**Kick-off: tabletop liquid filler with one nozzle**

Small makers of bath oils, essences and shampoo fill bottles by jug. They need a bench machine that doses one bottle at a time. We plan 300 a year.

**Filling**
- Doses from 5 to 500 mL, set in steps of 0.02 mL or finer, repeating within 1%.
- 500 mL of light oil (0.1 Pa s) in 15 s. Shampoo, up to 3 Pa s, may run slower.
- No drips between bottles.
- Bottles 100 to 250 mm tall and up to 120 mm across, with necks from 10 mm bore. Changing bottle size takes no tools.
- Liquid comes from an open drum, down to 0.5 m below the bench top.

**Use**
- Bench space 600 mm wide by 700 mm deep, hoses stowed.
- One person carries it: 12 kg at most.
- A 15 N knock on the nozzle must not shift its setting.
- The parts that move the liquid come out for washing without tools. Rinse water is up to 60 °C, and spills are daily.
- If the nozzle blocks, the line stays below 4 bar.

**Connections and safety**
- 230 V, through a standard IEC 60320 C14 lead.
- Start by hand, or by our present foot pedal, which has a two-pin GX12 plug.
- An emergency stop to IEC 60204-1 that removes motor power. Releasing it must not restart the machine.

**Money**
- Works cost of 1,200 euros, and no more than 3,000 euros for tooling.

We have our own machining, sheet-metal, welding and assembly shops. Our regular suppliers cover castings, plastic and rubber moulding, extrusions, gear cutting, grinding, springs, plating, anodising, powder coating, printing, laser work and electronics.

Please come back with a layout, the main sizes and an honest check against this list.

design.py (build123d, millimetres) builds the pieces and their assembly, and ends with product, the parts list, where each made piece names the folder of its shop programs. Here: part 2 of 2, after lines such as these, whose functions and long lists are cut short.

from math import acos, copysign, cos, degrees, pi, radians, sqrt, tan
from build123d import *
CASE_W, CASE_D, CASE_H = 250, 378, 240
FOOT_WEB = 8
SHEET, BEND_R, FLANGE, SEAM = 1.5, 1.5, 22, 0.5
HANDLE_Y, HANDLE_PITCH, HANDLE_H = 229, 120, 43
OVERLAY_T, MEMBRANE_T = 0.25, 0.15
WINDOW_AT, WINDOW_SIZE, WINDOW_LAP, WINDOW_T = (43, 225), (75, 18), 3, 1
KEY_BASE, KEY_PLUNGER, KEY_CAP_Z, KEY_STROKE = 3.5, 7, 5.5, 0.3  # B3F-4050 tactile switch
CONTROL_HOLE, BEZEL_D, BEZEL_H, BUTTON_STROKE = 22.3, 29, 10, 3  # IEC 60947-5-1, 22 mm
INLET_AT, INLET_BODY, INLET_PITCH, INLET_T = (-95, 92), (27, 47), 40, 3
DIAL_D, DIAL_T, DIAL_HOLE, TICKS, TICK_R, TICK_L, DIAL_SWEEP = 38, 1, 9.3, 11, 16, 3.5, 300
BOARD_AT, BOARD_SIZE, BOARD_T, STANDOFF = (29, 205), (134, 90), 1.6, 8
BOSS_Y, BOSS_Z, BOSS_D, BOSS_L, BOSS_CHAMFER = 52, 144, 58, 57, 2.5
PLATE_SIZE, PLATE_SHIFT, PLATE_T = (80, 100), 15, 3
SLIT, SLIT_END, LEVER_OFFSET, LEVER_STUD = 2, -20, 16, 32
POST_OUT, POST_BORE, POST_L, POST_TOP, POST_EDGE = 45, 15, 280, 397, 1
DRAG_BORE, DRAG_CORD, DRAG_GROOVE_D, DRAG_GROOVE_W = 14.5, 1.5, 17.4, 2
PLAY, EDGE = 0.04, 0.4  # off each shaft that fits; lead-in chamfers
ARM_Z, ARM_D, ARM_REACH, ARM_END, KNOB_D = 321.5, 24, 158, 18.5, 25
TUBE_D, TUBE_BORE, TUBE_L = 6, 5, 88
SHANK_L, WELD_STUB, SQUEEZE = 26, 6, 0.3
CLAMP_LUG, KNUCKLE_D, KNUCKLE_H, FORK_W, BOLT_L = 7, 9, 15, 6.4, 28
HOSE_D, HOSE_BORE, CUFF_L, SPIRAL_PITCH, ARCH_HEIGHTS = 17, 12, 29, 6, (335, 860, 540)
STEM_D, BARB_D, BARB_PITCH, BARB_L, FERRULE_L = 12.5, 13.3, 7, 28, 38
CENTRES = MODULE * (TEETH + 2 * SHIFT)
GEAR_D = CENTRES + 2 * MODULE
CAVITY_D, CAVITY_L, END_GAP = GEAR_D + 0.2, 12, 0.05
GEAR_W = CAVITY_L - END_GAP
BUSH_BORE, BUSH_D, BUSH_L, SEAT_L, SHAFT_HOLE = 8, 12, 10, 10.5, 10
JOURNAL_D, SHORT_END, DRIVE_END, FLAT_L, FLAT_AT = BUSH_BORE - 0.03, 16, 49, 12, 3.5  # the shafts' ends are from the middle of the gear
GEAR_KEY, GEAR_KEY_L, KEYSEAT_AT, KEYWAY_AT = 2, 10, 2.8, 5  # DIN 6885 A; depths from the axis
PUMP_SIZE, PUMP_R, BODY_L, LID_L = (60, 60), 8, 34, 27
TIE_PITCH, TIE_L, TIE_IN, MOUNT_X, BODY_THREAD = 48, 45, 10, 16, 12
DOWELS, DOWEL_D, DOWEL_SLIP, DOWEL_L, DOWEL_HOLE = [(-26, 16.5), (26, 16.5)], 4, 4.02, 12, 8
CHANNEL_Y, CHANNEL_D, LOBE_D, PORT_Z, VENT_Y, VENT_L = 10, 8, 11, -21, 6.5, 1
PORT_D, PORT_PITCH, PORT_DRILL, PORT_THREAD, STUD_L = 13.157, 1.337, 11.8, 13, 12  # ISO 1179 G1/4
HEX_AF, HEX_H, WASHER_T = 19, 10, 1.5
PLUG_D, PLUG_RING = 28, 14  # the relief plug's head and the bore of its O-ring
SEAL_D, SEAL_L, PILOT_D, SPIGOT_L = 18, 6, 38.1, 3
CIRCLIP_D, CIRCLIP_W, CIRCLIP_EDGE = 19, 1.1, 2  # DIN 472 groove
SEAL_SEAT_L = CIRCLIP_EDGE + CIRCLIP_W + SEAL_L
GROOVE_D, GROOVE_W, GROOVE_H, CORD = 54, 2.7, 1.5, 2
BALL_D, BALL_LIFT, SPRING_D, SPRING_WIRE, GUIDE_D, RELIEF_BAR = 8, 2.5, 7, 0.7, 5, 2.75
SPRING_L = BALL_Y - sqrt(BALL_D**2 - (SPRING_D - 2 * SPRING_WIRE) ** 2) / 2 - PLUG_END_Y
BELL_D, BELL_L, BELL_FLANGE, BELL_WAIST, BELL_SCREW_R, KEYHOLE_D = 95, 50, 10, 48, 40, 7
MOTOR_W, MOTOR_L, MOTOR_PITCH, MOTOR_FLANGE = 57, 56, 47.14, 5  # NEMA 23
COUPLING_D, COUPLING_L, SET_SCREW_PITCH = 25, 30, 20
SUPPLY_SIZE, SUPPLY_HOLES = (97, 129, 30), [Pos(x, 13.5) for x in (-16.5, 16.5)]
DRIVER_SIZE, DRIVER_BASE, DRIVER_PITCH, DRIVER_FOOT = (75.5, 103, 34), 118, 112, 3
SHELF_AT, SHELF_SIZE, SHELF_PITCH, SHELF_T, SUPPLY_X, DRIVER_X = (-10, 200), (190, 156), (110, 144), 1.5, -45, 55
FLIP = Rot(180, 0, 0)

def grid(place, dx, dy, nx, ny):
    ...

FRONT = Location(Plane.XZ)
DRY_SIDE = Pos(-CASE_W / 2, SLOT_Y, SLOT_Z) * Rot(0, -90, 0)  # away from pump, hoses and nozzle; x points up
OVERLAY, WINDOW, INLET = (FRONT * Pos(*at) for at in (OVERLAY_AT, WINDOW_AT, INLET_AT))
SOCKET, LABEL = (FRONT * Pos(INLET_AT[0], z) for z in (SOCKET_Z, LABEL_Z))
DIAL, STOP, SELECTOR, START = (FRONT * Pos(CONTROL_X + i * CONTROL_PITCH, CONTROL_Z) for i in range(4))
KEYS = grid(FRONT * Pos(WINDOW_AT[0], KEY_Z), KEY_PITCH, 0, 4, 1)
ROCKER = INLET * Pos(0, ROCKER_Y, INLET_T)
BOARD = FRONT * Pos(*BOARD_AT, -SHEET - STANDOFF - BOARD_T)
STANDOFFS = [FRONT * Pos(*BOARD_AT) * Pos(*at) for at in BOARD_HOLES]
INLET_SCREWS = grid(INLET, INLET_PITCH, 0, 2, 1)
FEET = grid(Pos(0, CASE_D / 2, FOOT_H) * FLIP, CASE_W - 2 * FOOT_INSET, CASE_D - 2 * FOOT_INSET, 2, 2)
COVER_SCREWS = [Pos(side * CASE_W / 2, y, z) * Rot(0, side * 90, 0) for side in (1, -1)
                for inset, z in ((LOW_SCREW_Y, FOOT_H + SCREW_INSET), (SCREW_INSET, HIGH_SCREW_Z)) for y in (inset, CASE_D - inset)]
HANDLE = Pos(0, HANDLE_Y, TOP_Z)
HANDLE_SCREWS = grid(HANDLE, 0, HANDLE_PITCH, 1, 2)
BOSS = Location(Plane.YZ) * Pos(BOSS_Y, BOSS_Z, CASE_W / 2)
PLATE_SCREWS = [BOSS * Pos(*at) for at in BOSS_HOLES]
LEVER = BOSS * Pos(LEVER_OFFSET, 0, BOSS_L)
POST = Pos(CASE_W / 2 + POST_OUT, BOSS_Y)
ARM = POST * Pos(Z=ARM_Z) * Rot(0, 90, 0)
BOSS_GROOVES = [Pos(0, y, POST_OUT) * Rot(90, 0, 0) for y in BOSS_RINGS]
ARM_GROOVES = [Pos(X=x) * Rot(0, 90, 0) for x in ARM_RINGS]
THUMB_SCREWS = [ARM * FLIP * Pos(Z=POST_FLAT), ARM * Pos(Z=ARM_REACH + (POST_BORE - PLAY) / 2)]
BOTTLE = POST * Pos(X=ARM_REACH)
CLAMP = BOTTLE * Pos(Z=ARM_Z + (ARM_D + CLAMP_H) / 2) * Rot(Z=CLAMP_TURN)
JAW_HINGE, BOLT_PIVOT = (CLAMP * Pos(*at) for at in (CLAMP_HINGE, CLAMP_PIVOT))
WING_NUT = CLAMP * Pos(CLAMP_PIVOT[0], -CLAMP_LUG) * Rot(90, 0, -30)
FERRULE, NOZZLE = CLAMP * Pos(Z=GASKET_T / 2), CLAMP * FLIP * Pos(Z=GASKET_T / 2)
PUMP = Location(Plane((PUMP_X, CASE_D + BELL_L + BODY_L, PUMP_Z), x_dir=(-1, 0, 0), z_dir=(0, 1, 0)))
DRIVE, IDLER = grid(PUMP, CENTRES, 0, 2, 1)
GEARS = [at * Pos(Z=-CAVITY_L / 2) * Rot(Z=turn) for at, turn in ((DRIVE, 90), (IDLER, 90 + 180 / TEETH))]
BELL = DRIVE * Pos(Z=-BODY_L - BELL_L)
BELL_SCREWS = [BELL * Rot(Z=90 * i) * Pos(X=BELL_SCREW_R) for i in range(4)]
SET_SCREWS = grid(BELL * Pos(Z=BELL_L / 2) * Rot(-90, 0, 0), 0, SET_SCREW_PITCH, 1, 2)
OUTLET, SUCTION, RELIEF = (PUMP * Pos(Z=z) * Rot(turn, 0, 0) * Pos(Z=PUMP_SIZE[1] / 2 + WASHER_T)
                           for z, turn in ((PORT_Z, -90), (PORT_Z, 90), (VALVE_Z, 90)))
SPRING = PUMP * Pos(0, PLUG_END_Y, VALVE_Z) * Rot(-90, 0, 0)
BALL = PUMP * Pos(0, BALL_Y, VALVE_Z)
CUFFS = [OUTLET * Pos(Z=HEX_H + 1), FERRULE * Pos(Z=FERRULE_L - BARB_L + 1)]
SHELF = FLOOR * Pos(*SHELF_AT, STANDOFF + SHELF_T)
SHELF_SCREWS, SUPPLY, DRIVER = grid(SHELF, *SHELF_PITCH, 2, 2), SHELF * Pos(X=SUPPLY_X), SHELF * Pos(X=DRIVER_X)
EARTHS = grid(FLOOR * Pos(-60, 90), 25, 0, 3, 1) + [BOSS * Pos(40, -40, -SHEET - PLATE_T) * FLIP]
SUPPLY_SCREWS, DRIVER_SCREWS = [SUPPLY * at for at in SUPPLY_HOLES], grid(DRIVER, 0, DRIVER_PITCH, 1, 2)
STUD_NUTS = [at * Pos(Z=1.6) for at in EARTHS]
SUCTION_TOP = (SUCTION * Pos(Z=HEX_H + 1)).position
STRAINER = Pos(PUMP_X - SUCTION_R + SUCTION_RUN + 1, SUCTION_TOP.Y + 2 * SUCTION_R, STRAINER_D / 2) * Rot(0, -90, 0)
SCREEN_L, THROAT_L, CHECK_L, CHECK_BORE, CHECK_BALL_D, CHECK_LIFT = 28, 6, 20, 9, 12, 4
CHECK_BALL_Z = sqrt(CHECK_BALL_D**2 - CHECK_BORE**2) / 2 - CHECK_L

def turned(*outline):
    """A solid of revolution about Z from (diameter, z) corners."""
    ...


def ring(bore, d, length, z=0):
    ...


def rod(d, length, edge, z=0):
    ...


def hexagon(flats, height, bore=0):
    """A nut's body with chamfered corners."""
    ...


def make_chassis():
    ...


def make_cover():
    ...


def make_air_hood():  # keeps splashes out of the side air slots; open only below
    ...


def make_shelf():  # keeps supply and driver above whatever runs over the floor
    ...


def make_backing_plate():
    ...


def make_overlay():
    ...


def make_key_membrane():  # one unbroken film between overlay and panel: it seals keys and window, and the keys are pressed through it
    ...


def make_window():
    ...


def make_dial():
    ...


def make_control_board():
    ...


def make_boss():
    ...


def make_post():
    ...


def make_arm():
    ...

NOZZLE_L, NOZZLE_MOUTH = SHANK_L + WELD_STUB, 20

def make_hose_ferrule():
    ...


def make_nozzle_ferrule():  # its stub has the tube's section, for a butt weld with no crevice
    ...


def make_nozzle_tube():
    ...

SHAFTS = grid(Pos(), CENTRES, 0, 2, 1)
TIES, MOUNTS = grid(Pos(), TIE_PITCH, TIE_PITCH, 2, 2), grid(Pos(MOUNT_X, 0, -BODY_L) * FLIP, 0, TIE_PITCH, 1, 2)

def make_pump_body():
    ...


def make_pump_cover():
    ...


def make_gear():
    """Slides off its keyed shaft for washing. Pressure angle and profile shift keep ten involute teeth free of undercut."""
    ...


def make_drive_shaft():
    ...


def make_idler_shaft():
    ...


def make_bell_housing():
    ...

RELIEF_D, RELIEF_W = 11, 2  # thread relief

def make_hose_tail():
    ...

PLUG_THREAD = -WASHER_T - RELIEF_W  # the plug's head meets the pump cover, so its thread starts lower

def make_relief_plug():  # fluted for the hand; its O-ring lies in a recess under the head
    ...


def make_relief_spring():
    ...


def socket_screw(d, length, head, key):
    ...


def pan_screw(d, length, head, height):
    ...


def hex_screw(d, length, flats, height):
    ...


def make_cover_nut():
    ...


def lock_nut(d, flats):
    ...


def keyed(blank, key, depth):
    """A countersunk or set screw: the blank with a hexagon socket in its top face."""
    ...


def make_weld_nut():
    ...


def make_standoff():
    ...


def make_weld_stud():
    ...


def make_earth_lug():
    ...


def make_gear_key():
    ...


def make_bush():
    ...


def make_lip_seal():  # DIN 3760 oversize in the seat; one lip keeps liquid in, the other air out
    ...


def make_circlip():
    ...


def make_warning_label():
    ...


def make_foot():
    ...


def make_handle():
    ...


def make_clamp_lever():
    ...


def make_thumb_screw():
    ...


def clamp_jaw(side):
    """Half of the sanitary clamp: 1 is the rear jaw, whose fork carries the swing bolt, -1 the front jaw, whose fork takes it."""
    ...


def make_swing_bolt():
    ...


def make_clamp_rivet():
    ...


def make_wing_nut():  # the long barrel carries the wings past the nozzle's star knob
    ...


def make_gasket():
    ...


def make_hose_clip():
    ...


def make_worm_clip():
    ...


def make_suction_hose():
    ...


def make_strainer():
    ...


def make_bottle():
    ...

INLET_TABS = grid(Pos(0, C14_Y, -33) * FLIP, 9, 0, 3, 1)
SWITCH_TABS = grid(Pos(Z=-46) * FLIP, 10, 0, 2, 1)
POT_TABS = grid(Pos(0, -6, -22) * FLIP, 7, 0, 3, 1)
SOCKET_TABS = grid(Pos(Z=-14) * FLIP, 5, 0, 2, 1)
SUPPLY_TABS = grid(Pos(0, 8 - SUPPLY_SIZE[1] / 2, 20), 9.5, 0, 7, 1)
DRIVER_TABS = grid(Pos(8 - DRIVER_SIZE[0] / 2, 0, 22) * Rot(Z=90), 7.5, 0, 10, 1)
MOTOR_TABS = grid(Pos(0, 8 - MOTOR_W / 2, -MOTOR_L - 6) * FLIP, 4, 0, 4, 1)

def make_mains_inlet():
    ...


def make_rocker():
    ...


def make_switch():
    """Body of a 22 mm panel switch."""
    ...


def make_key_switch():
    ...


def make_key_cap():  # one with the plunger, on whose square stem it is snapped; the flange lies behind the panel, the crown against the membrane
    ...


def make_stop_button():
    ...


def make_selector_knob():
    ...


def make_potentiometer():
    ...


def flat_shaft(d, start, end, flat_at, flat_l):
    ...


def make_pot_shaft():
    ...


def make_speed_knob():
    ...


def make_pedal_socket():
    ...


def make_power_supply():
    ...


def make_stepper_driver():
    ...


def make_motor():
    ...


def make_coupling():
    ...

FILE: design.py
# Plugs on the back of the control board: x along its lower edge, each pin's net, and the JST series
PLUG_Y, PLUG_PITCH = -37, {"XH": 2.5, "VH": 3.96}  # only the 24 V lead has a VH plug, so it fits no other header
PLUGS = {"J1": (-17, ["+24V", "GND", "MOTOR"], "VH"), "J2": (3, ["PUL", "DIR", "ENA", "+5V"], "XH"), "J3": (-36, ["+5V", "WIPER", "GND"], "XH"),
         "J4": (-53, ["PEDAL", "GND"], "XH"), "J5": (23, ["MODE", "GND"], "XH"), "J6": (42, ["START", "GND"], "XH")}


def numbers(vector, digits=4):
    return [round(value, digits) for value in vector]


def point(place):
    return numbers(place.position)


def outward(place, sign=1):
    return numbers(place.z_axis.direction * sign)


def copies(name, first, last):
    return [f"{name}-{i}" for i in range(first, last + 1)]


def put(names, way, travel=30):
    return {"put": names, "from": way, "travel": travel}


def put_inside(names, way, travel=60):
    """Lowered into the open chassis, then pushed home."""
    return {"put": names, "path": [[travel * step for step in way], [0, 0, CASE_H]]}


def wire(colour, start, end, *via, d=1.5):
    """A lead from terminal to terminal; via: (point, direction) on its way."""
    through = [(point(start), outward(start)), *via, (point(end), outward(end, -1))]
    return {"d": d, "finish": f"{colour} plastic", "through": [["frame", *spot] for spot in through]}


def wiring():
    live, earth, neutral = (INLET * tab for tab in INLET_TABS)
    supply, driver, motor = ([place * tab for tab in tabs] for place, tabs in ((SUPPLY, SUPPLY_TABS), (DRIVER, DRIVER_TABS), (BELL, MOTOR_TABS)))
    stop_in, stop_out = (STOP * tab for tab in SWITCH_TABS)
    lugs = [at * Pos(X=10) for at in STUD_NUTS]
    plug = {name: grid(BOARD * Pos(x, PLUG_Y) * FLIP, PLUG_PITCH[series], 0, len(nets), 1) for name, (x, nets, series) in PLUGS.items()}
    panel = (("J3", DIAL, POT_TABS), ("J4", SOCKET, SOCKET_TABS), ("J5", SELECTOR, SWITCH_TABS), ("J6", START, SWITCH_TABS))
    return [
        # Mains, behind the inlet's fuse and rocker
        wire("brown", live, supply[0], d=2.5), wire("blue", neutral, supply[1], d=2.5),
        # Each earth wire has its own stud; the cover's has a loop, so that the cover lifts off
        wire("green", lugs[0], earth, d=2.5), wire("green", lugs[1], supply[2], d=2.5),
        wire("green", lugs[2], lugs[3], ([25, 95, 245], [1, 0, 0]), d=2.5),
        # 24 V reaches the driver only through the emergency stop; the board senses it there
        wire("red", supply[6], stop_in, d=2), wire("red", stop_out, driver[5], d=2), wire("black", driver[4], supply[4], d=2),
        *[wire(colour, start, end, d=2) for colour, start, end in zip(("red", "black", "orange"), (supply[5], supply[3], stop_out), plug["J1"])],
        *[wire("white", start, end) for start, end in zip(plug["J2"], driver)],
        *[wire(colour, start, end, d=2) for colour, start, end in zip(("black", "white", "red", "orange"), driver[6:], motor)],
        *[wire("grey", place * tab, pin) for name, place, tabs in panel for tab, pin in zip(tabs, plug[name])],
    ]


def delivery_hose():
    """The free length of the hose, which follows the nozzle, and the wire spiral in its wall."""
    start, end = ((cuff * Pos(Z=CUFF_L)).position for cuff in CUFFS)
    bow = [Vector(foot.X, foot.Y, z) for foot, z in zip((start, start, end), ARCH_HEIGHTS)]
    path, across = Wire([Line(start, bow[0]), Bezier(*bow, end)]), (end - start).cross(Vector(0, 0, 1))
    hose = [(path @ (i / 10), path % (i / 10)) for i in range(11)]
    path = Wire([*path.edges(), Line(end, end - (0, 0, CUFF_L - 10))])  # the spiral runs on over the barbs, down to the clip
    steps = 5 * round(path.length / SPIRAL_PITCH)
    coil = [Plane(path @ (i / steps), across, path % (i / steps)).location * Rot(Z=72 * i) * Pos(X=HOSE_D / 2) for i in range(steps + 1)]
    spiral = [(turn.position, turn.y_axis.direction) for turn in coil]
    return [{"d": d, "finish": finish, "through": [["nozzle" if i else "frame", numbers(at, 1), numbers(way, 2)] for i, (at, way) in enumerate(through)]}
            for d, finish, through in ((HOSE_D, "clear", hose), (0.9, "clear", spiral))]


if __name__ == "__main__":
    INSIDE, UNDER = Pos(Z=-SHEET) * FLIP, Pos(Z=-SHELF_T) * FLIP
    cap_screw, case_screw, small_screw = socket_screw(5, 16, 8.5, 4), pan_screw(5, 10, 9.5, 3.7), pan_screw(3, 5, 5.6, 2.4)
    inlet_screw = keyed(turned((0, -10), (3, -10), (3, -1.86), (6.72, 0), (0, 0)), 2, 1.3)
    weld_nut, standoff, weld_stud, lug = make_weld_nut(), make_standoff(), make_weld_stud(), make_earth_lug()
    switch, key_switch, key_cap = make_switch(), make_key_switch(), make_key_cap()
    foot, bush, gear, clip = make_foot(), make_bush(), make_gear(), make_hose_clip()
    drag_ring = Torus((DRAG_BORE + DRAG_CORD) / 2, DRAG_CORD / 2)
    assembly = Compound(children=[
        Location() * make_chassis(),  # Chassis-1
        Location() * make_cover(),  # Cover-1
        DRY_SIDE * make_air_hood(),  # Air hood-1
        *[at * Pos(Z=-SHEET - SEAM / 2) * INSIDE * weld_nut for at in COVER_SCREWS],  # Weld nut
        *[at * INSIDE * weld_nut for at in FEET],  # Weld nut
        *[at * case_screw for at in COVER_SCREWS],  # Case screw
        *[at * INSIDE * case_screw for at in BELL_SCREWS],  # Panel screw, thread lock
        *[at * foot for at in FEET],  # Foot
        *[at * Pos(Z=FOOT_WEB) * cap_screw for at in FEET],  # Foot screw
        HANDLE * make_handle(),  # Handle-1
        *[at * INSIDE * ring(6.4, 18, 1.6) for at in HANDLE_SCREWS],  # Handle washer
        *[at * INSIDE * Pos(Z=1.6) * socket_screw(6, 12, 10, 5) for at in HANDLE_SCREWS],  # Handle screw
        OVERLAY * make_key_membrane(),  # Key membrane-1
        OVERLAY * Pos(Z=MEMBRANE_T) * make_overlay(),  # Overlay-1
        WINDOW * Pos(Z=-WINDOW_T) * make_window(),  # Window-1
        LABEL * make_warning_label(),  # Warning label-1
        *[at * INSIDE * standoff for at in STANDOFFS],  # Standoff
        BOARD * make_control_board(),  # Control board-1
        *[at * INSIDE * Pos(Z=STANDOFF + BOARD_T) * small_screw for at in STANDOFFS],  # Small screw
        *[at * Pos(Z=-SHEET - STANDOFF) * key_switch for at in KEYS],  # Key switch
        *[at * Pos(Z=-SHEET - STANDOFF) * key_cap for at in KEYS],  # Key cap
        INLET * make_mains_inlet(),  # Mains inlet-1
        ROCKER * make_rocker(),  # Rocker-1
        *[at * Pos(Z=INLET_T) * inlet_screw for at in INLET_SCREWS],  # Inlet screw
        *[at * INSIDE * Rot(Z=30) * lock_nut(3, 5.5) for at in INLET_SCREWS],  # Inlet nut
        SOCKET * make_pedal_socket(),  # Pedal socket-1
        SOCKET * hexagon(15, 3, 12),  # Socket nut-1
        DIAL * make_dial(),  # Dial-1
        DIAL * make_potentiometer(),  # Potentiometer-1
        DIAL * make_pot_shaft(),  # Potentiometer shaft-1
        DIAL * Pos(Z=DIAL_T) * hexagon(12, 2.5, 9),  # Potentiometer nut-1
        DIAL * make_speed_knob(),  # Speed knob-1
        STOP * switch,  # Stop switch-1
        STOP * make_stop_button(),  # Stop button-1
        SELECTOR * switch,  # Selector switch-1
        SELECTOR * make_selector_knob(),  # Selector knob-1
        START * switch,  # Start switch-1
        START * rod(23, BEZEL_H - BUTTON_STROKE, 0.6, 1 + BUTTON_STROKE),  # Start button-1
        *[at * INSIDE * hexagon(27, 6, 22) for at in (STOP, SELECTOR, START)],  # Ring nut
        *[at * Pos(Z=-SHELF_T - STANDOFF) * standoff for at in SHELF_SCREWS],  # Standoff
        SHELF * Pos(Z=-SHELF_T) * make_shelf(),  # Shelf-1
        SUPPLY * make_power_supply(),  # Power supply-1
        *[at * UNDER * ring(3.2, 7, 0.5) for at in SUPPLY_SCREWS],  # Supply washer
        *[at * UNDER * Pos(Z=0.5) * small_screw for at in SUPPLY_SCREWS],  # Small screw
        *[at * small_screw for at in SHELF_SCREWS],  # Small screw
        DRIVER * make_stepper_driver(),  # Stepper driver-1
        *[at * UNDER * pan_screw(4, 12, 8, 3.1) for at in DRIVER_SCREWS],  # Driver screw
        *[at * Pos(Z=DRIVER_FOOT) * lock_nut(4, 7) for at in DRIVER_SCREWS],  # Driver nut
        *[at * weld_stud for at in EARTHS],  # Earth stud
        *[at * Pos(Z=0.8) * lug for at in EARTHS],  # Earth lug
        *[at * ring(4.3, 8, 0.5) for at in STUD_NUTS],  # Serrated washer
        *[at * Pos(Z=0.5) * hexagon(7, 3.2, 4) for at in STUD_NUTS],  # Stud nut
        PUMP * make_pump_body(),  # Pump body-1
        PUMP * make_pump_cover(),  # Pump cover-1
        *[at * Pos(Z=z) * bush for z in (-CAVITY_L - BUSH_L, 0) for at in (DRIVE, IDLER)],  # Bush
        DRIVE * Pos(Z=SEAL_SEAT_L - SEAL_L - BODY_L - SPIGOT_L) * make_lip_seal(),  # Lip seal-1
        DRIVE * Pos(Z=CIRCLIP_EDGE - BODY_L - SPIGOT_L) * make_circlip(),  # Circlip-1
        *[PUMP * Pos(*at, -DOWEL_L / 2) * rod(DOWEL_D, DOWEL_L, 0.4) for at in DOWELS],  # Dowel
        GEARS[0] * make_drive_shaft(),  # Drive shaft-1
        GEARS[1] * make_idler_shaft(),  # Idler shaft-1

        *[at * Pos(X=KEYSEAT_AT) * make_gear_key() for at in GEARS],  # Gear key
        GEARS[0] * gear,  # Drive gear-1
        GEARS[1] * gear,  # Idler gear-1
        PUMP * Pos(Z=GROOVE_H / 2) * Torus((GROOVE_D - CORD) / 2, CORD / 2),  # O-ring-1
        *[PUMP * at * Pos(Z=TIE_L - TIE_IN) * rod(5, TIE_L, 0.5, -TIE_L) for at in TIES],  # Cover stud, thread lock
        *[PUMP * at * Pos(Z=LID_L) * make_cover_nut() for at in TIES],  # Cover nut
        *[PUMP * at * Pos(Z=BELL_FLANGE) * hex_screw(5, 20, 8, 3.5) for at in MOUNTS],  # Tie screw
        BALL * Sphere(BALL_D / 2),  # Relief ball-1
        SPRING * make_relief_spring(),  # Relief spring-1
        RELIEF * make_relief_plug(),  # Relief plug-1
        RELIEF * Pos(Z=GROOVE_H / 2 - WASHER_T) * Torus((PLUG_RING + CORD) / 2, CORD / 2),  # Plug O-ring-1
        *[at * make_hose_tail() for at in (OUTLET, SUCTION)],  # Hose tail
        *[at * FLIP * ring(13.7, 20, WASHER_T + SQUEEZE, -SQUEEZE / 2) for at in (OUTLET, SUCTION)],  # Sealing washer
        BELL * make_bell_housing(),  # Bell housing-1
        BELL * Pos(Z=BELL_L / 2) * make_coupling(),  # Coupling-1

        *[at * Pos(Z=FLAT_AT + 8) * keyed(rod(4, 8, 0.4, -8), 2, 2) for at in SET_SCREWS],  # Set screw, thread lock
        BELL * make_motor(),  # Motor-1
        BELL * flat_shaft(BUSH_BORE, -30, 21, FLAT_AT, 15),  # Motor shaft-1
        *[at * FLIP * socket_screw(5, 12, 8.5, 4) for at in grid(BELL * Pos(Z=-MOTOR_FLANGE), MOTOR_PITCH, MOTOR_PITCH, 2, 2)],  # Motor screw, thread lock
        Pos(SUCTION_TOP) * make_suction_hose(),  # Suction hose-1
        STRAINER * make_strainer(),  # Strainer-1
        STRAINER * Pos(Z=CHECK_BALL_Z) * Sphere(CHECK_BALL_D / 2),  # Foot valve ball-1
        *[at * ring(HOSE_BORE, HOSE_D, CUFF_L) for at in CUFFS],  # Delivery hose end
        *[at * Pos(Z=HEX_H + 3) * make_worm_clip() for at in (OUTLET, SUCTION)],  # Worm clip
        CUFFS[1] * Pos(Z=2) * Rot(Z=90) * clip,  # Hose clip-1
        STRAINER * Pos(Z=3) * clip,  # Hose clip-2
        BOSS * make_boss(),  # Boss-1
        BOSS * Pos(Z=-SHEET - PLATE_T) * make_backing_plate(),  # Backing plate-1
        *[at * INSIDE * Pos(Z=PLATE_T) * cap_screw for at in PLATE_SCREWS],  # Boss screw
        LEVER * ring(8.4, 16, 1.6),  # Lever washer-1
        LEVER * Pos(Z=1.6) * make_clamp_lever(),  # Clamp lever-1
        LEVER * Pos(Z=1.6) * rod(12, 8, 1.5, 25),  # Lever button-1
        POST * Pos(Z=POST_TOP - POST_L) * make_post(),  # Post-1
        ARM * make_arm(),  # Arm-1
        *[BOSS * at * drag_ring for at in BOSS_GROOVES],  # Drag ring
        *[ARM * at * drag_ring for at in ARM_GROOVES],  # Drag ring
        *[at * make_thumb_screw() for at in THUMB_SCREWS],  # Thumb screw
        NOZZLE * make_nozzle_ferrule(),  # Nozzle ferrule-1
        NOZZLE * Pos(Z=NOZZLE_L) * make_nozzle_tube(),  # Nozzle tube-1
        CLAMP * make_gasket(),  # Gasket-1
        FERRULE * make_hose_ferrule(),  # Hose ferrule-1
        CLAMP * clamp_jaw(1),  # Rear clamp jaw-1
        CLAMP * clamp_jaw(-1),  # Front clamp jaw-1
        *[at * Pos(Z=KNUCKLE_H / 2) * make_clamp_rivet() for at in (JAW_HINGE, BOLT_PIVOT)],  # Clamp rivet
        BOLT_PIVOT * Rot(90, 0, 0) * make_swing_bolt(),  # Swing bolt-1
        WING_NUT * make_wing_nut(),  # Wing nut-1
        BOTTLE * make_bottle(),  # Bottle-1
    ])

    def made(name, material, finish="stainless steel", **more):
        return {name: {"folder": name.lower().replace(" ", "_"), "material": material, "finish": finish, **more}}

    def bought(what, finish="stainless steel", material=None, **more):
        return {"bought": what, "finish": finish, **({"material": material} if material else {}), **more}

    def thread(male, d, pitch, start, end, places=(Pos(),)):
        return [{"male": male, "d": d, "pitch": pitch, "from": point(at * Pos(Z=start)), "to": point(at * Pos(Z=end))} for at in places]

    def ports(*places):
        return thread(False, PORT_D, PORT_PITCH, -WASHER_T, -WASHER_T - PORT_THREAD, [PUMP.inverse() * at for at in places])

    def fit(size, d, place, **more):
        return {"at": point(place * Pos(X=d / 2)), "size": size, **more}

    def levels(band, *spots):
        return [{"at": at, "place": band} for at in spots]

    def pump_fits(seat_z, dowel_z, *more):
        seats = [fit("H7", BUSH_D, at * Pos(Z=seat_z), position=0.02) for at in OUTER_SIDES]
        dowels = [fit("H7", DOWEL_D, Pos(*at, dowel_z) * Rot(Z=-90), position=0.02) for at in DOWELS]
        return {"datums": [JOINT_FACE, *[seat["at"] for seat in seats]], "features": [*seats, *dowels, *more]}

    def joint(name, kind, place, span=None, on="frame", **more):
        return {"name": name, "type": kind, "on": on, "moves": name, "at": point(place), "axis": outward(place), **({"range": span} if span else {}), **more}

    OUTER_SIDES, JOINT_FACE = [SHAFTS[0] * Rot(Z=180), SHAFTS[1]], [0, 20, 0]
    RIGHT, LEFT, BEHIND, AHEAD, ABOVE, BELOW = [1, 0, 0], [-1, 0, 0], [0, 1, 0], [0, -1, 0], [0, 0, 1], [0, 0, -1]
    A2, A4, ALU, BLACK = "stainless steel 304", "stainless steel 316", "aluminium 6061-T6", "black plastic"
    HARD, GEAR_ROD = "stainless steel 420", "PPS-GF40"
    INLET_UNIT = "IEC 60320 C14 inlet 250 V 10 A with slow 2 A fuse and rocker switch"
    STOP_UNIT = "emergency stop switch 22 mm, latching, normally closed, 24 V 6 A"
    SELECTOR_UNIT = "selector switch 22 mm, two detents, 24 V"
    START_UNIT = "push button switch 22 mm, spring return, 24 V"
    POT_UNIT = "potentiometer 24 mm 10k"
    KEY_UNIT = "tactile switch B3F-4050, 12 x 12 x 7.3, square stem with snap-on round cap"
    FOOT_VALVE_UNIT = "foot valve with strainer, 12 mm barb, sprung ball, opens at 0.1 bar"
    CLAMP_UNIT = "sanitary clamp 1/2 in, hinged, with swing bolt and wing nut"
    MOTOR_UNIT = "stepper motor NEMA 23, 24 V 2.8 A 1.2 N m"
    LEVER_UNIT = "adjustable clamp lever M8x32, 65 long"
    HOSE, HOSE_WALL = "wire-reinforced clear PVC hose 12 x 17, 4 bar at 60 C", "TPE"
    PANEL_SCREW, MOTOR_SCREW, SET_SCREW = (f"{name} screw, thread lock" for name in ("Panel", "Motor", "Set"))
    COVER_STUD = "Cover stud, thread lock"
    PORT_STUD_THREAD = thread(True, PORT_D, PORT_PITCH, -RELIEF_W, -STUD_L)
    BOSS_TOP, POST_FOOT = BOSS_Z + BOSS_D / 2, POST_TOP - POST_L
    SWING = [-149, 105]  # until the nozzle meets the case; raised above it, the arm goes all round
    POST_RANGE = {"slide": [-POST_FOOT, BOSS_TOP - POST_FOOT], "turn": SWING}
    ARM_RANGE = {"slide": [BOSS_TOP + KNOB_D / 2 - ARM_Z, POST_TOP + ARM_D / 2 - ARM_Z], "turn": SWING}
    UNSCREW = [0, 16 * 360]
    product = {
        "name": "Tabletop gear-pump liquid filler",
        "yearly": 300,
        "pieces": {
            **made("Chassis", A2), **made("Cover", A2), **made("Air hood", A2), **made("Backing plate", A2), **made("Post", A2),
            **made("Overlay", "PET", "#0a4fc4 plastic"), **made("Key membrane", "PET", "clear", flexible=True), **made("Window", "acrylic", "#2e2a2c plastic"),
            **made("Dial", "aluminium 5052-H32", "black anodised"), **made("Shelf", "aluminium 5052-H32", "aluminium"),
            **made("Control board", "FR4", "green plastic"),
            **made("Boss", ALU, "#ee9510 anodised"), **made("Arm", ALU, "anodised aluminium"), **made("Bell housing", ALU, "aluminium"),
            **made("Nozzle ferrule", A4), **made("Nozzle tube", A4), **made("Hose ferrule", A4),
            **made("Pump body", A4, threads=ports(OUTLET, SUCTION)), **made("Pump cover", A4, threads=ports(RELIEF)),
            **made("Hose tail", A4, threads=PORT_STUD_THREAD), **made("Relief plug", A4, threads=thread(True, PORT_D, PORT_PITCH, PLUG_THREAD, -STUD_L)),
            **made("Drive gear", GEAR_ROD, BLACK, folder="gear"), **made("Idler gear", GEAR_ROD, BLACK, folder="gear"),
            **made("Drive shaft", HARD), **made("Idler shaft", HARD), **made("Relief spring", A2),
            "Case screw": bought("ISO7045 M5x10"), "Small screw": bought("ISO7045 M3x5"), "Driver screw": bought("ISO7045 M4x12"),
            "Foot screw": bought("ISO4762 M5x16"), "Boss screw": bought("ISO4762 M5x16"), "Inlet screw": bought("ISO10642 M3x10"),
            "Tie screw": bought("ISO4017 M5x20"), "Handle screw": bought("ISO4762 M6x12"), "Dowel": bought("ISO2338 4x12"),
            PANEL_SCREW: bought("ISO7045 M5x10"), MOTOR_SCREW: bought("ISO4762 M5x12"), SET_SCREW: bought("ISO4026 M4x8"),
            COVER_STUD: bought("ROD M5x45"), "Cover nut": bought("DIN315 M5"), "Gear key": bought("parallel key DIN 6885 A 2 x 2 x 10", material=A4),
            "Inlet nut": bought("ISO10511 M3"), "Driver nut": bought("ISO10511 M4"), "Stud nut": bought("ISO4032 M4"),
            "Supply washer": bought("ISO7089 M3"), "Lever washer": bought("ISO7089 M8"),
            "Handle washer": bought("large washer DIN 9021 M6"), "Serrated washer": bought("serrated washer DIN 6798 M4"),
            "Weld nut": bought("weld nut DIN 929 M5", material=A2, threads=thread(False, 5, 0.8, 0, 4)),
            "Standoff": bought("tapped weld boss M3, 5 x 8", material=A2, threads=thread(False, 3, 0.5, STANDOFF, 3)),
            "Earth stud": bought("weld stud M4x10", material=A2, threads=thread(True, 4, 0.7, 0.8, 10)),
            "Earth lug": bought("ring terminal M4", "tin", "copper"),
            "Foot": bought("rubber foot 32 x 32 with moulded-in steel washer", "black rubber", "rubber NBR"),
            "Handle": bought("bridge handle, 120 centres, M6 brass inserts", BLACK, "PA6-GF30", threads=thread(False, 6, 1, 0, 12, grid(Pos(), 0, HANDLE_PITCH, 1, 2))),
            "Warning label": bought("adhesive warning triangle", "#f0b820 plastic", "PET"),
            "Key switch": bought(KEY_UNIT, BLACK, grams=1), "Key cap": bought(KEY_UNIT, "#35b877 plastic", grams=1),
            "Mains inlet": bought(INLET_UNIT, BLACK, grams=35), "Rocker": bought(INLET_UNIT, "#b8202a plastic", grams=1),
            "Pedal socket": bought("2-pin panel socket GX12", "nickel", grams=8, threads=thread(True, 12, 1, -SHEET, 9)),
            "Socket nut": bought("panel nut M12x1", "nickel", threads=thread(False, 12, 1, 0, 3)),
            "Potentiometer": bought(POT_UNIT, "zinc steel", grams=22, threads=thread(True, 9, 0.75, -SHEET, 5)),
            "Potentiometer shaft": bought(POT_UNIT, "zinc steel", grams=4),
            "Potentiometer nut": bought("panel nut M9x0.75", "nickel", threads=thread(False, 9, 0.75, 0, 2.5)),
            "Speed knob": bought("fluted knob for a 6 mm D shaft", BLACK, "ABS"),
            **{f"{name} switch": bought(unit, BLACK, grams=25, threads=thread(True, 22, 1, 0, -24))
               for name, unit in (("Stop", STOP_UNIT), ("Selector", SELECTOR_UNIT), ("Start", START_UNIT))},
            "Stop button": bought(STOP_UNIT, "#c8141e plastic", grams=8), "Selector knob": bought(SELECTOR_UNIT, BLACK, grams=5),
            "Start button": bought(START_UNIT, "#009a72 plastic", grams=3),
            "Ring nut": bought("panel nut M22x1", BLACK, "PA6", threads=thread(False, 22, 1, 0, 6)),
            "Power supply": bought("enclosed power supply 230 V to 24 V 100 W", "aluminium", grams=340, threads=thread(False, 3, 0.5, 0, 4, SUPPLY_HOLES)),
            "Stepper driver": bought("stepper driver 24 V 4 A", "black paint", grams=280),
            "Motor": bought(MOTOR_UNIT, "black paint", grams=680), "Motor shaft": bought(MOTOR_UNIT, "steel"),
            "Coupling": bought("jaw coupling 25 x 30, bores 8, 5 N m", "aluminium", grams=30,
                               threads=thread(False, 4, 0.7, BUSH_BORE / 2, COUPLING_D / 2, grid(Rot(-90, 0, 0), 0, SET_SCREW_PITCH, 1, 2))),
            "Bush": bought("carbon sleeve bearing 8 x 12 x 10, bore D7, outside s6", "dark grey plastic", "carbon graphite", grams=2),
            "Lip seal": bought("twin-lip pressure shaft seal 8 x 18 x 6 FKM, 5 bar", "brown rubber", "rubber FKM"),
            "Circlip": bought("circlip DIN 472 18 x 1", material="stainless spring steel 301", flexible=True),
            "Plug O-ring": bought("ORING 14x2", "green rubber", "rubber FKM"),
            "O-ring": bought("ORING 50x2", "green rubber", "rubber FKM"), "Relief ball": bought("BALL 8", material=A4),
            "Drag ring": bought("ORING 14.5x1.5", "black rubber", "rubber FKM"),
            "Sealing washer": bought("self-centring bonded seal G1/4", "brown rubber", "rubber FKM"),
            "Suction hose": bought(HOSE + ", 1.3 m", "clear", HOSE_WALL, tube=HOSE_D),
            "Delivery hose end": bought(HOSE, "clear", HOSE_WALL, tube=HOSE_D),
            "Hose clip": bought("ear clip 17", material=A2), "Worm clip": bought("worm-drive hose clip DIN 3017, 12 to 20", material=A2),
            "Strainer": bought(FOOT_VALVE_UNIT, material=A4), "Foot valve ball": bought(FOOT_VALVE_UNIT, "black rubber", "rubber FKM"),
            "Clamp lever": bought(LEVER_UNIT, "#2a2a2c plastic", grams=70, threads=thread(True, 8, 1.25, 0, -LEVER_STUD)),
            "Lever button": bought(LEVER_UNIT, "#d8403a plastic", grams=1),
            "Thumb screw": bought("star knob 25 with stainless stud M5x20", BLACK, grams=9, threads=thread(True, 5, 0.8, 20, 0)),
            "Gasket": bought("sanitary ferrule gasket 1/2 in", "black rubber", "rubber FKM"),
            **{name: bought(CLAMP_UNIT, material=A2) for name in ("Rear clamp jaw", "Front clamp jaw", "Clamp rivet")},
            "Swing bolt": bought(CLAMP_UNIT, material=A2, threads=thread(True, 6, 1, 8, BOLT_L)),
            "Wing nut": bought(CLAMP_UNIT, material=A2, threads=thread(False, 6, 1, 0, 20)),
            "Bottle": bought("bottle 500 mL", "#857c00 translucent plastic", "PET", prop=True),
        },
        "bodies": {
            "frame": [],
            "pump": ["Motor shaft-1", "Coupling-1", *copies(SET_SCREW, 1, 2), "Drive shaft-1", "Gear key-1", "Drive gear-1"],
            "idler": ["Idler shaft-1", "Gear key-2", "Idler gear-1"], "relief": ["Relief ball-1"], "foot valve": ["Foot valve ball-1"],
            "lever": ["Clamp lever-1", "Lever button-1"], "post": ["Post-1"], "arm": ["Arm-1", *copies("Drag ring", 4, 5)],
            "arm screw": ["Thumb screw-1"], "nozzle screw": ["Thumb screw-2"],
            "nozzle": ["Nozzle ferrule-1", "Nozzle tube-1", "Gasket-1", "Hose ferrule-1", "Rear clamp jaw-1", *copies("Clamp rivet", 1, 2),
                       "Delivery hose end-2", "Hose clip-1"],
            "clamp jaw": ["Front clamp jaw-1"], "swing bolt": ["Swing bolt-1"], "wing nut": ["Wing nut-1"],
            "bottle": ["Bottle-1"], "mains": ["Rocker-1"], "speed": ["Potentiometer shaft-1", "Speed knob-1"],
            "stop": ["Stop button-1"], "mode": ["Selector knob-1"], "start": ["Start button-1"],
            **{f"key {i}": [f"Key cap-{i}"] for i in range(1, 5)},
        },
        "joins": [
            # Nuts are projection welded, bosses and studs by capacitor discharge
            *[[name, "Chassis-1", "weld"] for name in copies("Weld nut", 1, 12) + copies("Standoff", 1, 9) + copies("Earth stud", 1, 3)],
            ["Earth stud-4", "Backing plate-1", "weld"], ["Air hood-1", "Cover-1", "weld"],
            *[["Key membrane-1", name, "glue"] for name in ("Chassis-1", "Overlay-1", "Window-1")], ["Warning label-1", "Chassis-1", "glue"],
            *[[name, "Control board-1", "solder"] for name in copies("Key switch", 1, 4)],
            ["Speed knob-1", "Potentiometer shaft-1", "press"],  # pushed onto the flat and gripped by the knob's own spring
            *[[name, "Pump body-1", "press"] for name in ("Bush-1", "Bush-2", "Lip seal-1")],
            ["Bush-3", "Pump cover-1", "press"], ["Bush-4", "Pump cover-1", "press"],
            # Hoses are stretched over barbs
            ["Delivery hose end-1", "Hose tail-1", "press"], ["Delivery hose end-2", "Hose ferrule-1", "press"],
            ["Suction hose-1", "Hose tail-2", "press"], ["Strainer-1", "Suction hose-1", "press"],
            ["Worm clip-1", "Delivery hose end-1", "clamp"], ["Worm clip-2", "Suction hose-1", "clamp"],
            ["Hose clip-1", "Delivery hose end-2", "crimp"], ["Hose clip-2", "Suction hose-1", "crimp"],
            ["Rear clamp jaw-1", "Nozzle ferrule-1", "clamp"], ["Rear clamp jaw-1", "Hose ferrule-1", "clamp"],
            ["Nozzle tube-1", "Nozzle ferrule-1", "weld"],  # TIG butt weld, right through the wall, purged inside
        ],
        "joints": [
            joint("pump", "hinge", DRIVE * FLIP), joint("idler", "hinge", IDLER * FLIP),  # forward carries liquid up round the outside of the gears
            joint("relief", "slide", BALL * Rot(90, 0, 0), [0, BALL_LIFT], holds_by="load"),
            joint("foot valve", "slide", STRAINER * Pos(Z=CHECK_BALL_Z), [0, CHECK_LIFT], holds_by="load"),
            joint("lever", "screw", LEVER, UNSCREW, pitch=1.25, comes_out=True),
            joint("post", "turn-slide", POST * Pos(Z=BOSS_Z), POST_RANGE, after={"lever": 90}, holds_by=["Boss-1", "Post-1"], comes_out=True),
            joint("arm", "turn-slide", POST * Pos(Z=ARM_Z), ARM_RANGE, "post", after={"arm screw": 540},
                  holds_by=["Thumb screw-1", "Post-1"], comes_out=True),
            joint("arm screw", "screw", THUMB_SCREWS[0], UNSCREW, "arm", pitch=0.8, comes_out=True),
            joint("nozzle screw", "screw", THUMB_SCREWS[1], UNSCREW, "arm", pitch=0.8, comes_out=True),
            # Seated, the nozzle is locked by its thumb screw; a hand holds it only while lifting it out, when it can also turn
            joint("nozzle", "slide", CLAMP, [0, TUBE_L + NOZZLE_L + 2], "arm", after={"nozzle screw": 180}, holds_by="hand", comes_out=True),
            joint("swing bolt", "hinge", BOLT_PIVOT, [0, 210], "nozzle", after={"wing nut": 1080}),
            joint("wing nut", "screw", WING_NUT, UNSCREW, "swing bolt", pitch=1, comes_out=True),
            joint("clamp jaw", "hinge", JAW_HINGE * FLIP, [0, 180], "nozzle", after={"wing nut": 1080, "swing bolt": 90}),
            joint("bottle", "slide", BOTTLE * FRONT, [0, 150], loose=True),
            joint("mains", "hinge", ROCKER * Rot(90, 0, 0), [0, 22]),
            joint("speed", "hinge", DIAL, [-90 - DIAL_SWEEP / 2, DIAL_SWEEP / 2 - 90]),
            joint("mode", "hinge", SELECTOR, [-90, 0]),
            joint("stop", "slide", STOP, [-BUTTON_STROKE, 0]),  # a twist releases it
            joint("start", "slide", START, [-BUTTON_STROKE, 0]),
            *[joint(f"key {i}", "slide", at, [-KEY_STROKE, 0]) for i, at in enumerate(KEYS, 1)],
        ],
        "stops": [
            {"joint": "arm.slide", "at": ARM_RANGE["slide"][0], "between": ["Thumb screw-1", "Boss-1"]},
            {"joint": "nozzle", "at": 0, "between": ["Rear clamp jaw-1", "Arm-1"]},
            {"joint": "relief", "at": 0, "between": ["Relief ball-1", "Pump cover-1"]},
            {"joint": "relief", "at": BALL_LIFT, "between": ["Relief ball-1", "Relief plug-1"]},
        ],

        "couples": [{"follows": "idler", "drive": "pump", "ratio": -1, "between": ["Idler gear-1", "Drive gear-1"]}],
        "springs": [{"copy": "Relief spring-1", "from": ["frame", point(SPRING)], "to": ["relief", point(SPRING * Pos(Z=SPRING_L))]}],
        "cables": delivery_hose() + wiring(),
        "order": [
            {"put": ["Chassis-1"]},
            *[{"put": [f"Weld nut-{i}"], "path": [outward(at, -10), [0, CASE_D / 2 - at.position.Y, 0], [0, 0, CASE_H]]}
              for i, at in enumerate(COVER_SCREWS + FEET, 1)],
            put(copies("Earth stud", 1, 3) + copies("Standoff", 6, 9), ABOVE, CASE_H), put_inside(copies("Standoff", 1, 5), BEHIND),
            put(copies("Foot", 1, 4), BELOW), put(copies("Foot screw", 1, 4), BELOW, 50),

            {"group": "pump", "steps": [
                {"put": ["Pump body-1"]}, put(["Bush-1", "Bush-2", "Dowel-1", "Dowel-2"], BEHIND),
                *[{"group": name, "steps": [{"put": [f"{name}-1"]}, put([f"Gear key-{i}"], numbers(at.x_axis.direction))]}
                  for i, (name, at) in enumerate(zip(("Drive shaft", "Idler shaft"), GEARS), 1)],
                put(["@Drive shaft"], BEHIND, 60), put(["@Idler shaft"], BEHIND), put(["Lip seal-1"], AHEAD), put(["Circlip-1"], AHEAD),
                put(["Drive gear-1"], BEHIND), put(["Idler gear-1"], BEHIND), put(copies(COVER_STUD, 1, 4), BEHIND),
                {"group": "pump cover", "steps": [
                    {"put": ["Pump cover-1"]}, put(["Bush-3", "Bush-4", "O-ring-1"], AHEAD),
                    *[put([name], BELOW, 45) for name in ("Relief ball-1", "Relief spring-1", "Plug O-ring-1", "Relief plug-1")]]},
                put(["Sealing washer-1"], ABOVE), put(["Hose tail-1"], ABOVE), put(["Sealing washer-2"], BELOW), put(["Hose tail-2"], BELOW),
                put(["@pump cover"], BEHIND, 45), put(copies("Cover nut", 1, 4), BEHIND), put(["Bell housing-1"], AHEAD),
                *[{"put": [f"Tie screw-{i}"], "path": [[0, -22, 0], [0, 0, z]]} for i, z in ((1, 40), (2, -40))],
                put(["Coupling-1"], AHEAD, 50), put(["Motor-1", "Motor shaft-1"], AHEAD), put(copies(MOTOR_SCREW, 1, 4), AHEAD, 90),
                put(copies(SET_SCREW, 1, 2), ABOVE, 50)]},
            put(["@pump"], BEHIND, 90), put(copies(PANEL_SCREW, 1, 4), AHEAD, 90),
            {"group": "board", "steps": [{"put": ["Control board-1"]}, *[put([f"Key switch-{i}", f"Key cap-{i}"], AHEAD) for i in range(1, 5)]]},
            put(["@board"], BEHIND, 50), put(copies("Small screw", 1, 5), BEHIND),
            {"group": "keypad", "steps": [{"put": ["Key membrane-1"]}, put(["Overlay-1"], AHEAD), put(["Window-1"], BEHIND)]},
            put(["@keypad"], AHEAD), put(["Warning label-1"], AHEAD),
            put(["Mains inlet-1", "Rocker-1"], AHEAD, 40), put(copies("Inlet screw", 1, 2), AHEAD), put(copies("Inlet nut", 1, 2), BEHIND, 40),
            put_inside(["Pedal socket-1"], BEHIND), put(["Socket nut-1"], AHEAD),
            put_inside(["Potentiometer-1", "Potentiometer shaft-1"], BEHIND), *[put([name], AHEAD) for name in ("Dial-1", "Potentiometer nut-1", "Speed knob-1")],
            put(["Stop switch-1", "Stop button-1"], AHEAD, 55), put(["Selector switch-1", "Selector knob-1"], AHEAD, 55),
            put(["Start switch-1", "Start button-1"], AHEAD, 55), put(copies("Ring nut", 1, 3), BEHIND, 55),
            {"group": "shelf", "steps": [
                {"put": ["Shelf-1"]}, put(["Power supply-1", "Stepper driver-1"], ABOVE), put(copies("Supply washer", 1, 2), BELOW),
                put(copies("Small screw", 6, 7) + copies("Driver screw", 1, 2), BELOW), put(copies("Driver nut", 1, 2), ABOVE, 40)]},
            put(["@shelf"], ABOVE, CASE_H), put(copies("Small screw", 8, 11), ABOVE, CASE_H),
            *[put(copies(name, 1, 3), ABOVE, 40) for name in ("Earth lug", "Serrated washer", "Stud nut")],
            {"group": "cover", "steps": [
                {"put": ["Cover-1"]}, put(["Air hood-1"], LEFT), put(["Handle-1"], ABOVE), put(copies("Handle washer", 1, 2), BELOW), put(copies("Handle screw", 1, 2), BELOW),
                {"group": "plate", "steps": [{"put": ["Backing plate-1"]}, put(["Earth stud-4"], LEFT)]},
                put(["Boss-1"], RIGHT), put(["@plate"], LEFT), put(copies("Boss screw", 1, 4), LEFT),
                *[put([name], LEFT) for name in ("Earth lug-4", "Serrated washer-4", "Stud nut-4")]]},
            put(["@cover"], ABOVE, CASE_H + 10), put(copies("Case screw", 1, 4), RIGHT), put(copies("Case screw", 5, 8), LEFT),
            put(copies("Drag ring", 1, 3), ABOVE), put(["Post-1"], ABOVE, 170),
            put(["Lever washer-1"], RIGHT), put(["Clamp lever-1", "Lever button-1"], RIGHT, 40),
            {"group": "arm", "steps": [{"put": ["Arm-1"]}, put(copies("Drag ring", 4, 5), ABOVE)]}, put(["@arm"], ABOVE, 100), put(["Thumb screw-1"], LEFT),
            {"group": "nozzle", "steps": [
                {"put": ["Nozzle ferrule-1"]}, put(["Nozzle tube-1"], BELOW), put(["Gasket-1"], ABOVE), put(["Hose ferrule-1"], ABOVE),
                put(["Rear clamp jaw-1", *copies("Clamp rivet", 1, 2)], outward(WING_NUT, -1), 40),
                {**put(["Front clamp jaw-1"], LEFT), "turn": {"at": point(JAW_HINGE), "axis": BELOW, "angle": 120}},
                {**put(["Swing bolt-1", "Wing nut-1"], RIGHT), "turn": {"at": point(BOLT_PIVOT), "axis": ABOVE, "angle": 90}}]},
            put(["@nozzle"], ABOVE, 140), put(["Thumb screw-2"], RIGHT),
            put(copies("Delivery hose end", 1, 2), ABOVE), put(["Worm clip-1", "Hose clip-1"], ABOVE),
            {"group": "suction", "steps": [
                {"put": ["Suction hose-1"]}, put(["Worm clip-2"], ABOVE), put(["Hose clip-2"], RIGHT), put(["Strainer-1", "Foot valve ball-1"], RIGHT)]},
            put(["@suction"], BELOW), put(["Bottle-1"], AHEAD, 150),
        ],
        "show": [
            {"move": {"arm screw": 540}, "seconds": 0.4}, {"move": {"arm.slide": 45}, "seconds": 0.6}, {"move": {"arm.slide": 0}, "seconds": 0.6},
            {"move": {"arm screw": 0}, "seconds": 0.4},
            {"move": {"mains": 22}, "seconds": 0.2}, {"light": True, "seconds": 0.2}, {"move": {"speed": -150}, "seconds": 0.5},
            {"move": {"start": -BUTTON_STROKE}, "seconds": 0.2}, {"move": {"start": 0}, "seconds": 0.2},
            {"move": {"pump": 1800}, "seconds": 2, "steady": True}, {"move": {"pump": 1740}, "seconds": 0.3},
            {"move": {"bottle": 100}, "seconds": 0.7},
        ],
        "beside": ["Bottle-1"],
        "tolerances": {
            "Pump body": pump_fits(-CAVITY_L - 5, -4, *levels(0.012, JOINT_FACE, [CENTRES, 0, -CAVITY_L]),
                                   *[fit("H8", CAVITY_D, at * Pos(Z=-5), position=0.02) for at in OUTER_SIDES],
                                   fit("H8", SEAL_D, SHAFTS[0] * Pos(Z=3 - BODY_L))),
            "Pump cover": pump_fits(5, 4),
            **{name: {"features": [*levels(0.02, [0, 6, -GEAR_W / 2], [0, 6, GEAR_W / 2]), fit("H7", BUSH_BORE, Rot(Z=180)), fit("h8", GEAR_D, Pos())]}
               for name in ("Drive gear", "Idler gear")},
            **{name: {"features": [fit("h6", JOURNAL_D, Pos(Z=-10), ra=0.4)]} for name in ("Drive shaft", "Idler shaft")},
            "Bell housing": {"features": [fit("H8", PILOT_D, Pos(Z=5))]},
            "Boss": {"features": [fit("H7", POST_BORE, Pos(Z=POST_OUT) * Rot(0, 90, 0))]},
            "Post": {"features": [fit("h7", POST_BORE - PLAY, Pos(Z=POST_L / 2))]},
            "Arm": {"features": [fit("H7", POST_BORE, Pos(Z=z) * Rot(Z=90)) for z in (0, ARM_REACH)]},
            "Nozzle ferrule": {"features": [fit("h8", POST_BORE - PLAY, Pos(Z=SHANK_L / 2))]},
        },
        "spec": {
            "volts": 230, "watts": 100, "grams": 12000, "rpm": 640,
            "work": [{"drive": "pump", "by": "motor", "out": "idler", "travel": 360, "newtons": 500, "rated": 600}],  # half the holding torque is left at speed
            "loads": [{"in": "Pump body-1", "bar": 3}, {"joint": "pump", "newton_metres": 0.5}, {"on": "Handle-1", "newtons": 120, "way": ABOVE},
                      {"on": "Arm-1", "newtons": 19, "way": BELOW, "at": point(ARM * Pos(Z=ARM_REACH))}],
            "flows": [  # past the foot valve, to the gears, on to the delivery hose, from it to the nozzle's mouth, and the relief valve's way back
                {"of": "oil", "bar": 1, "in": point(STRAINER * Pos(Z=1 - CHECK_L - THROAT_L)), "out": point(STRAINER),
                 "open": {"foot valve": CHECK_LIFT}, "shut": {"foot valve": 0}},
                {"of": "oil", "bar": 1, "in": point(STRAINER), "out": point(PUMP * Pos(0, -CHANNEL_Y - 2, -CAVITY_L / 2)), "bore": 6},
                {"of": "oil", "bar": 3, "in": point(PUMP * Pos(0, CHANNEL_Y + 2, -CAVITY_L / 2)), "out": point(CUFFS[0]), "bore": 6},
                {"of": "oil", "bar": 3, "in": point(FERRULE * Pos(Z=FERRULE_L - 2)), "out": point(NOZZLE * Pos(Z=NOZZLE_L + TUBE_L - 2)), "bore": 4.5},
                {"of": "oil", "bar": 3, "in": point(OUTLET), "out": point(SUCTION), "open": {"relief": BALL_LIFT}, "shut": {"relief": 0}},
            ],
            "mates": [["Bell housing-1", "NEMA 23"], ["Pump body-1", "G1/4"]],
        },
    }
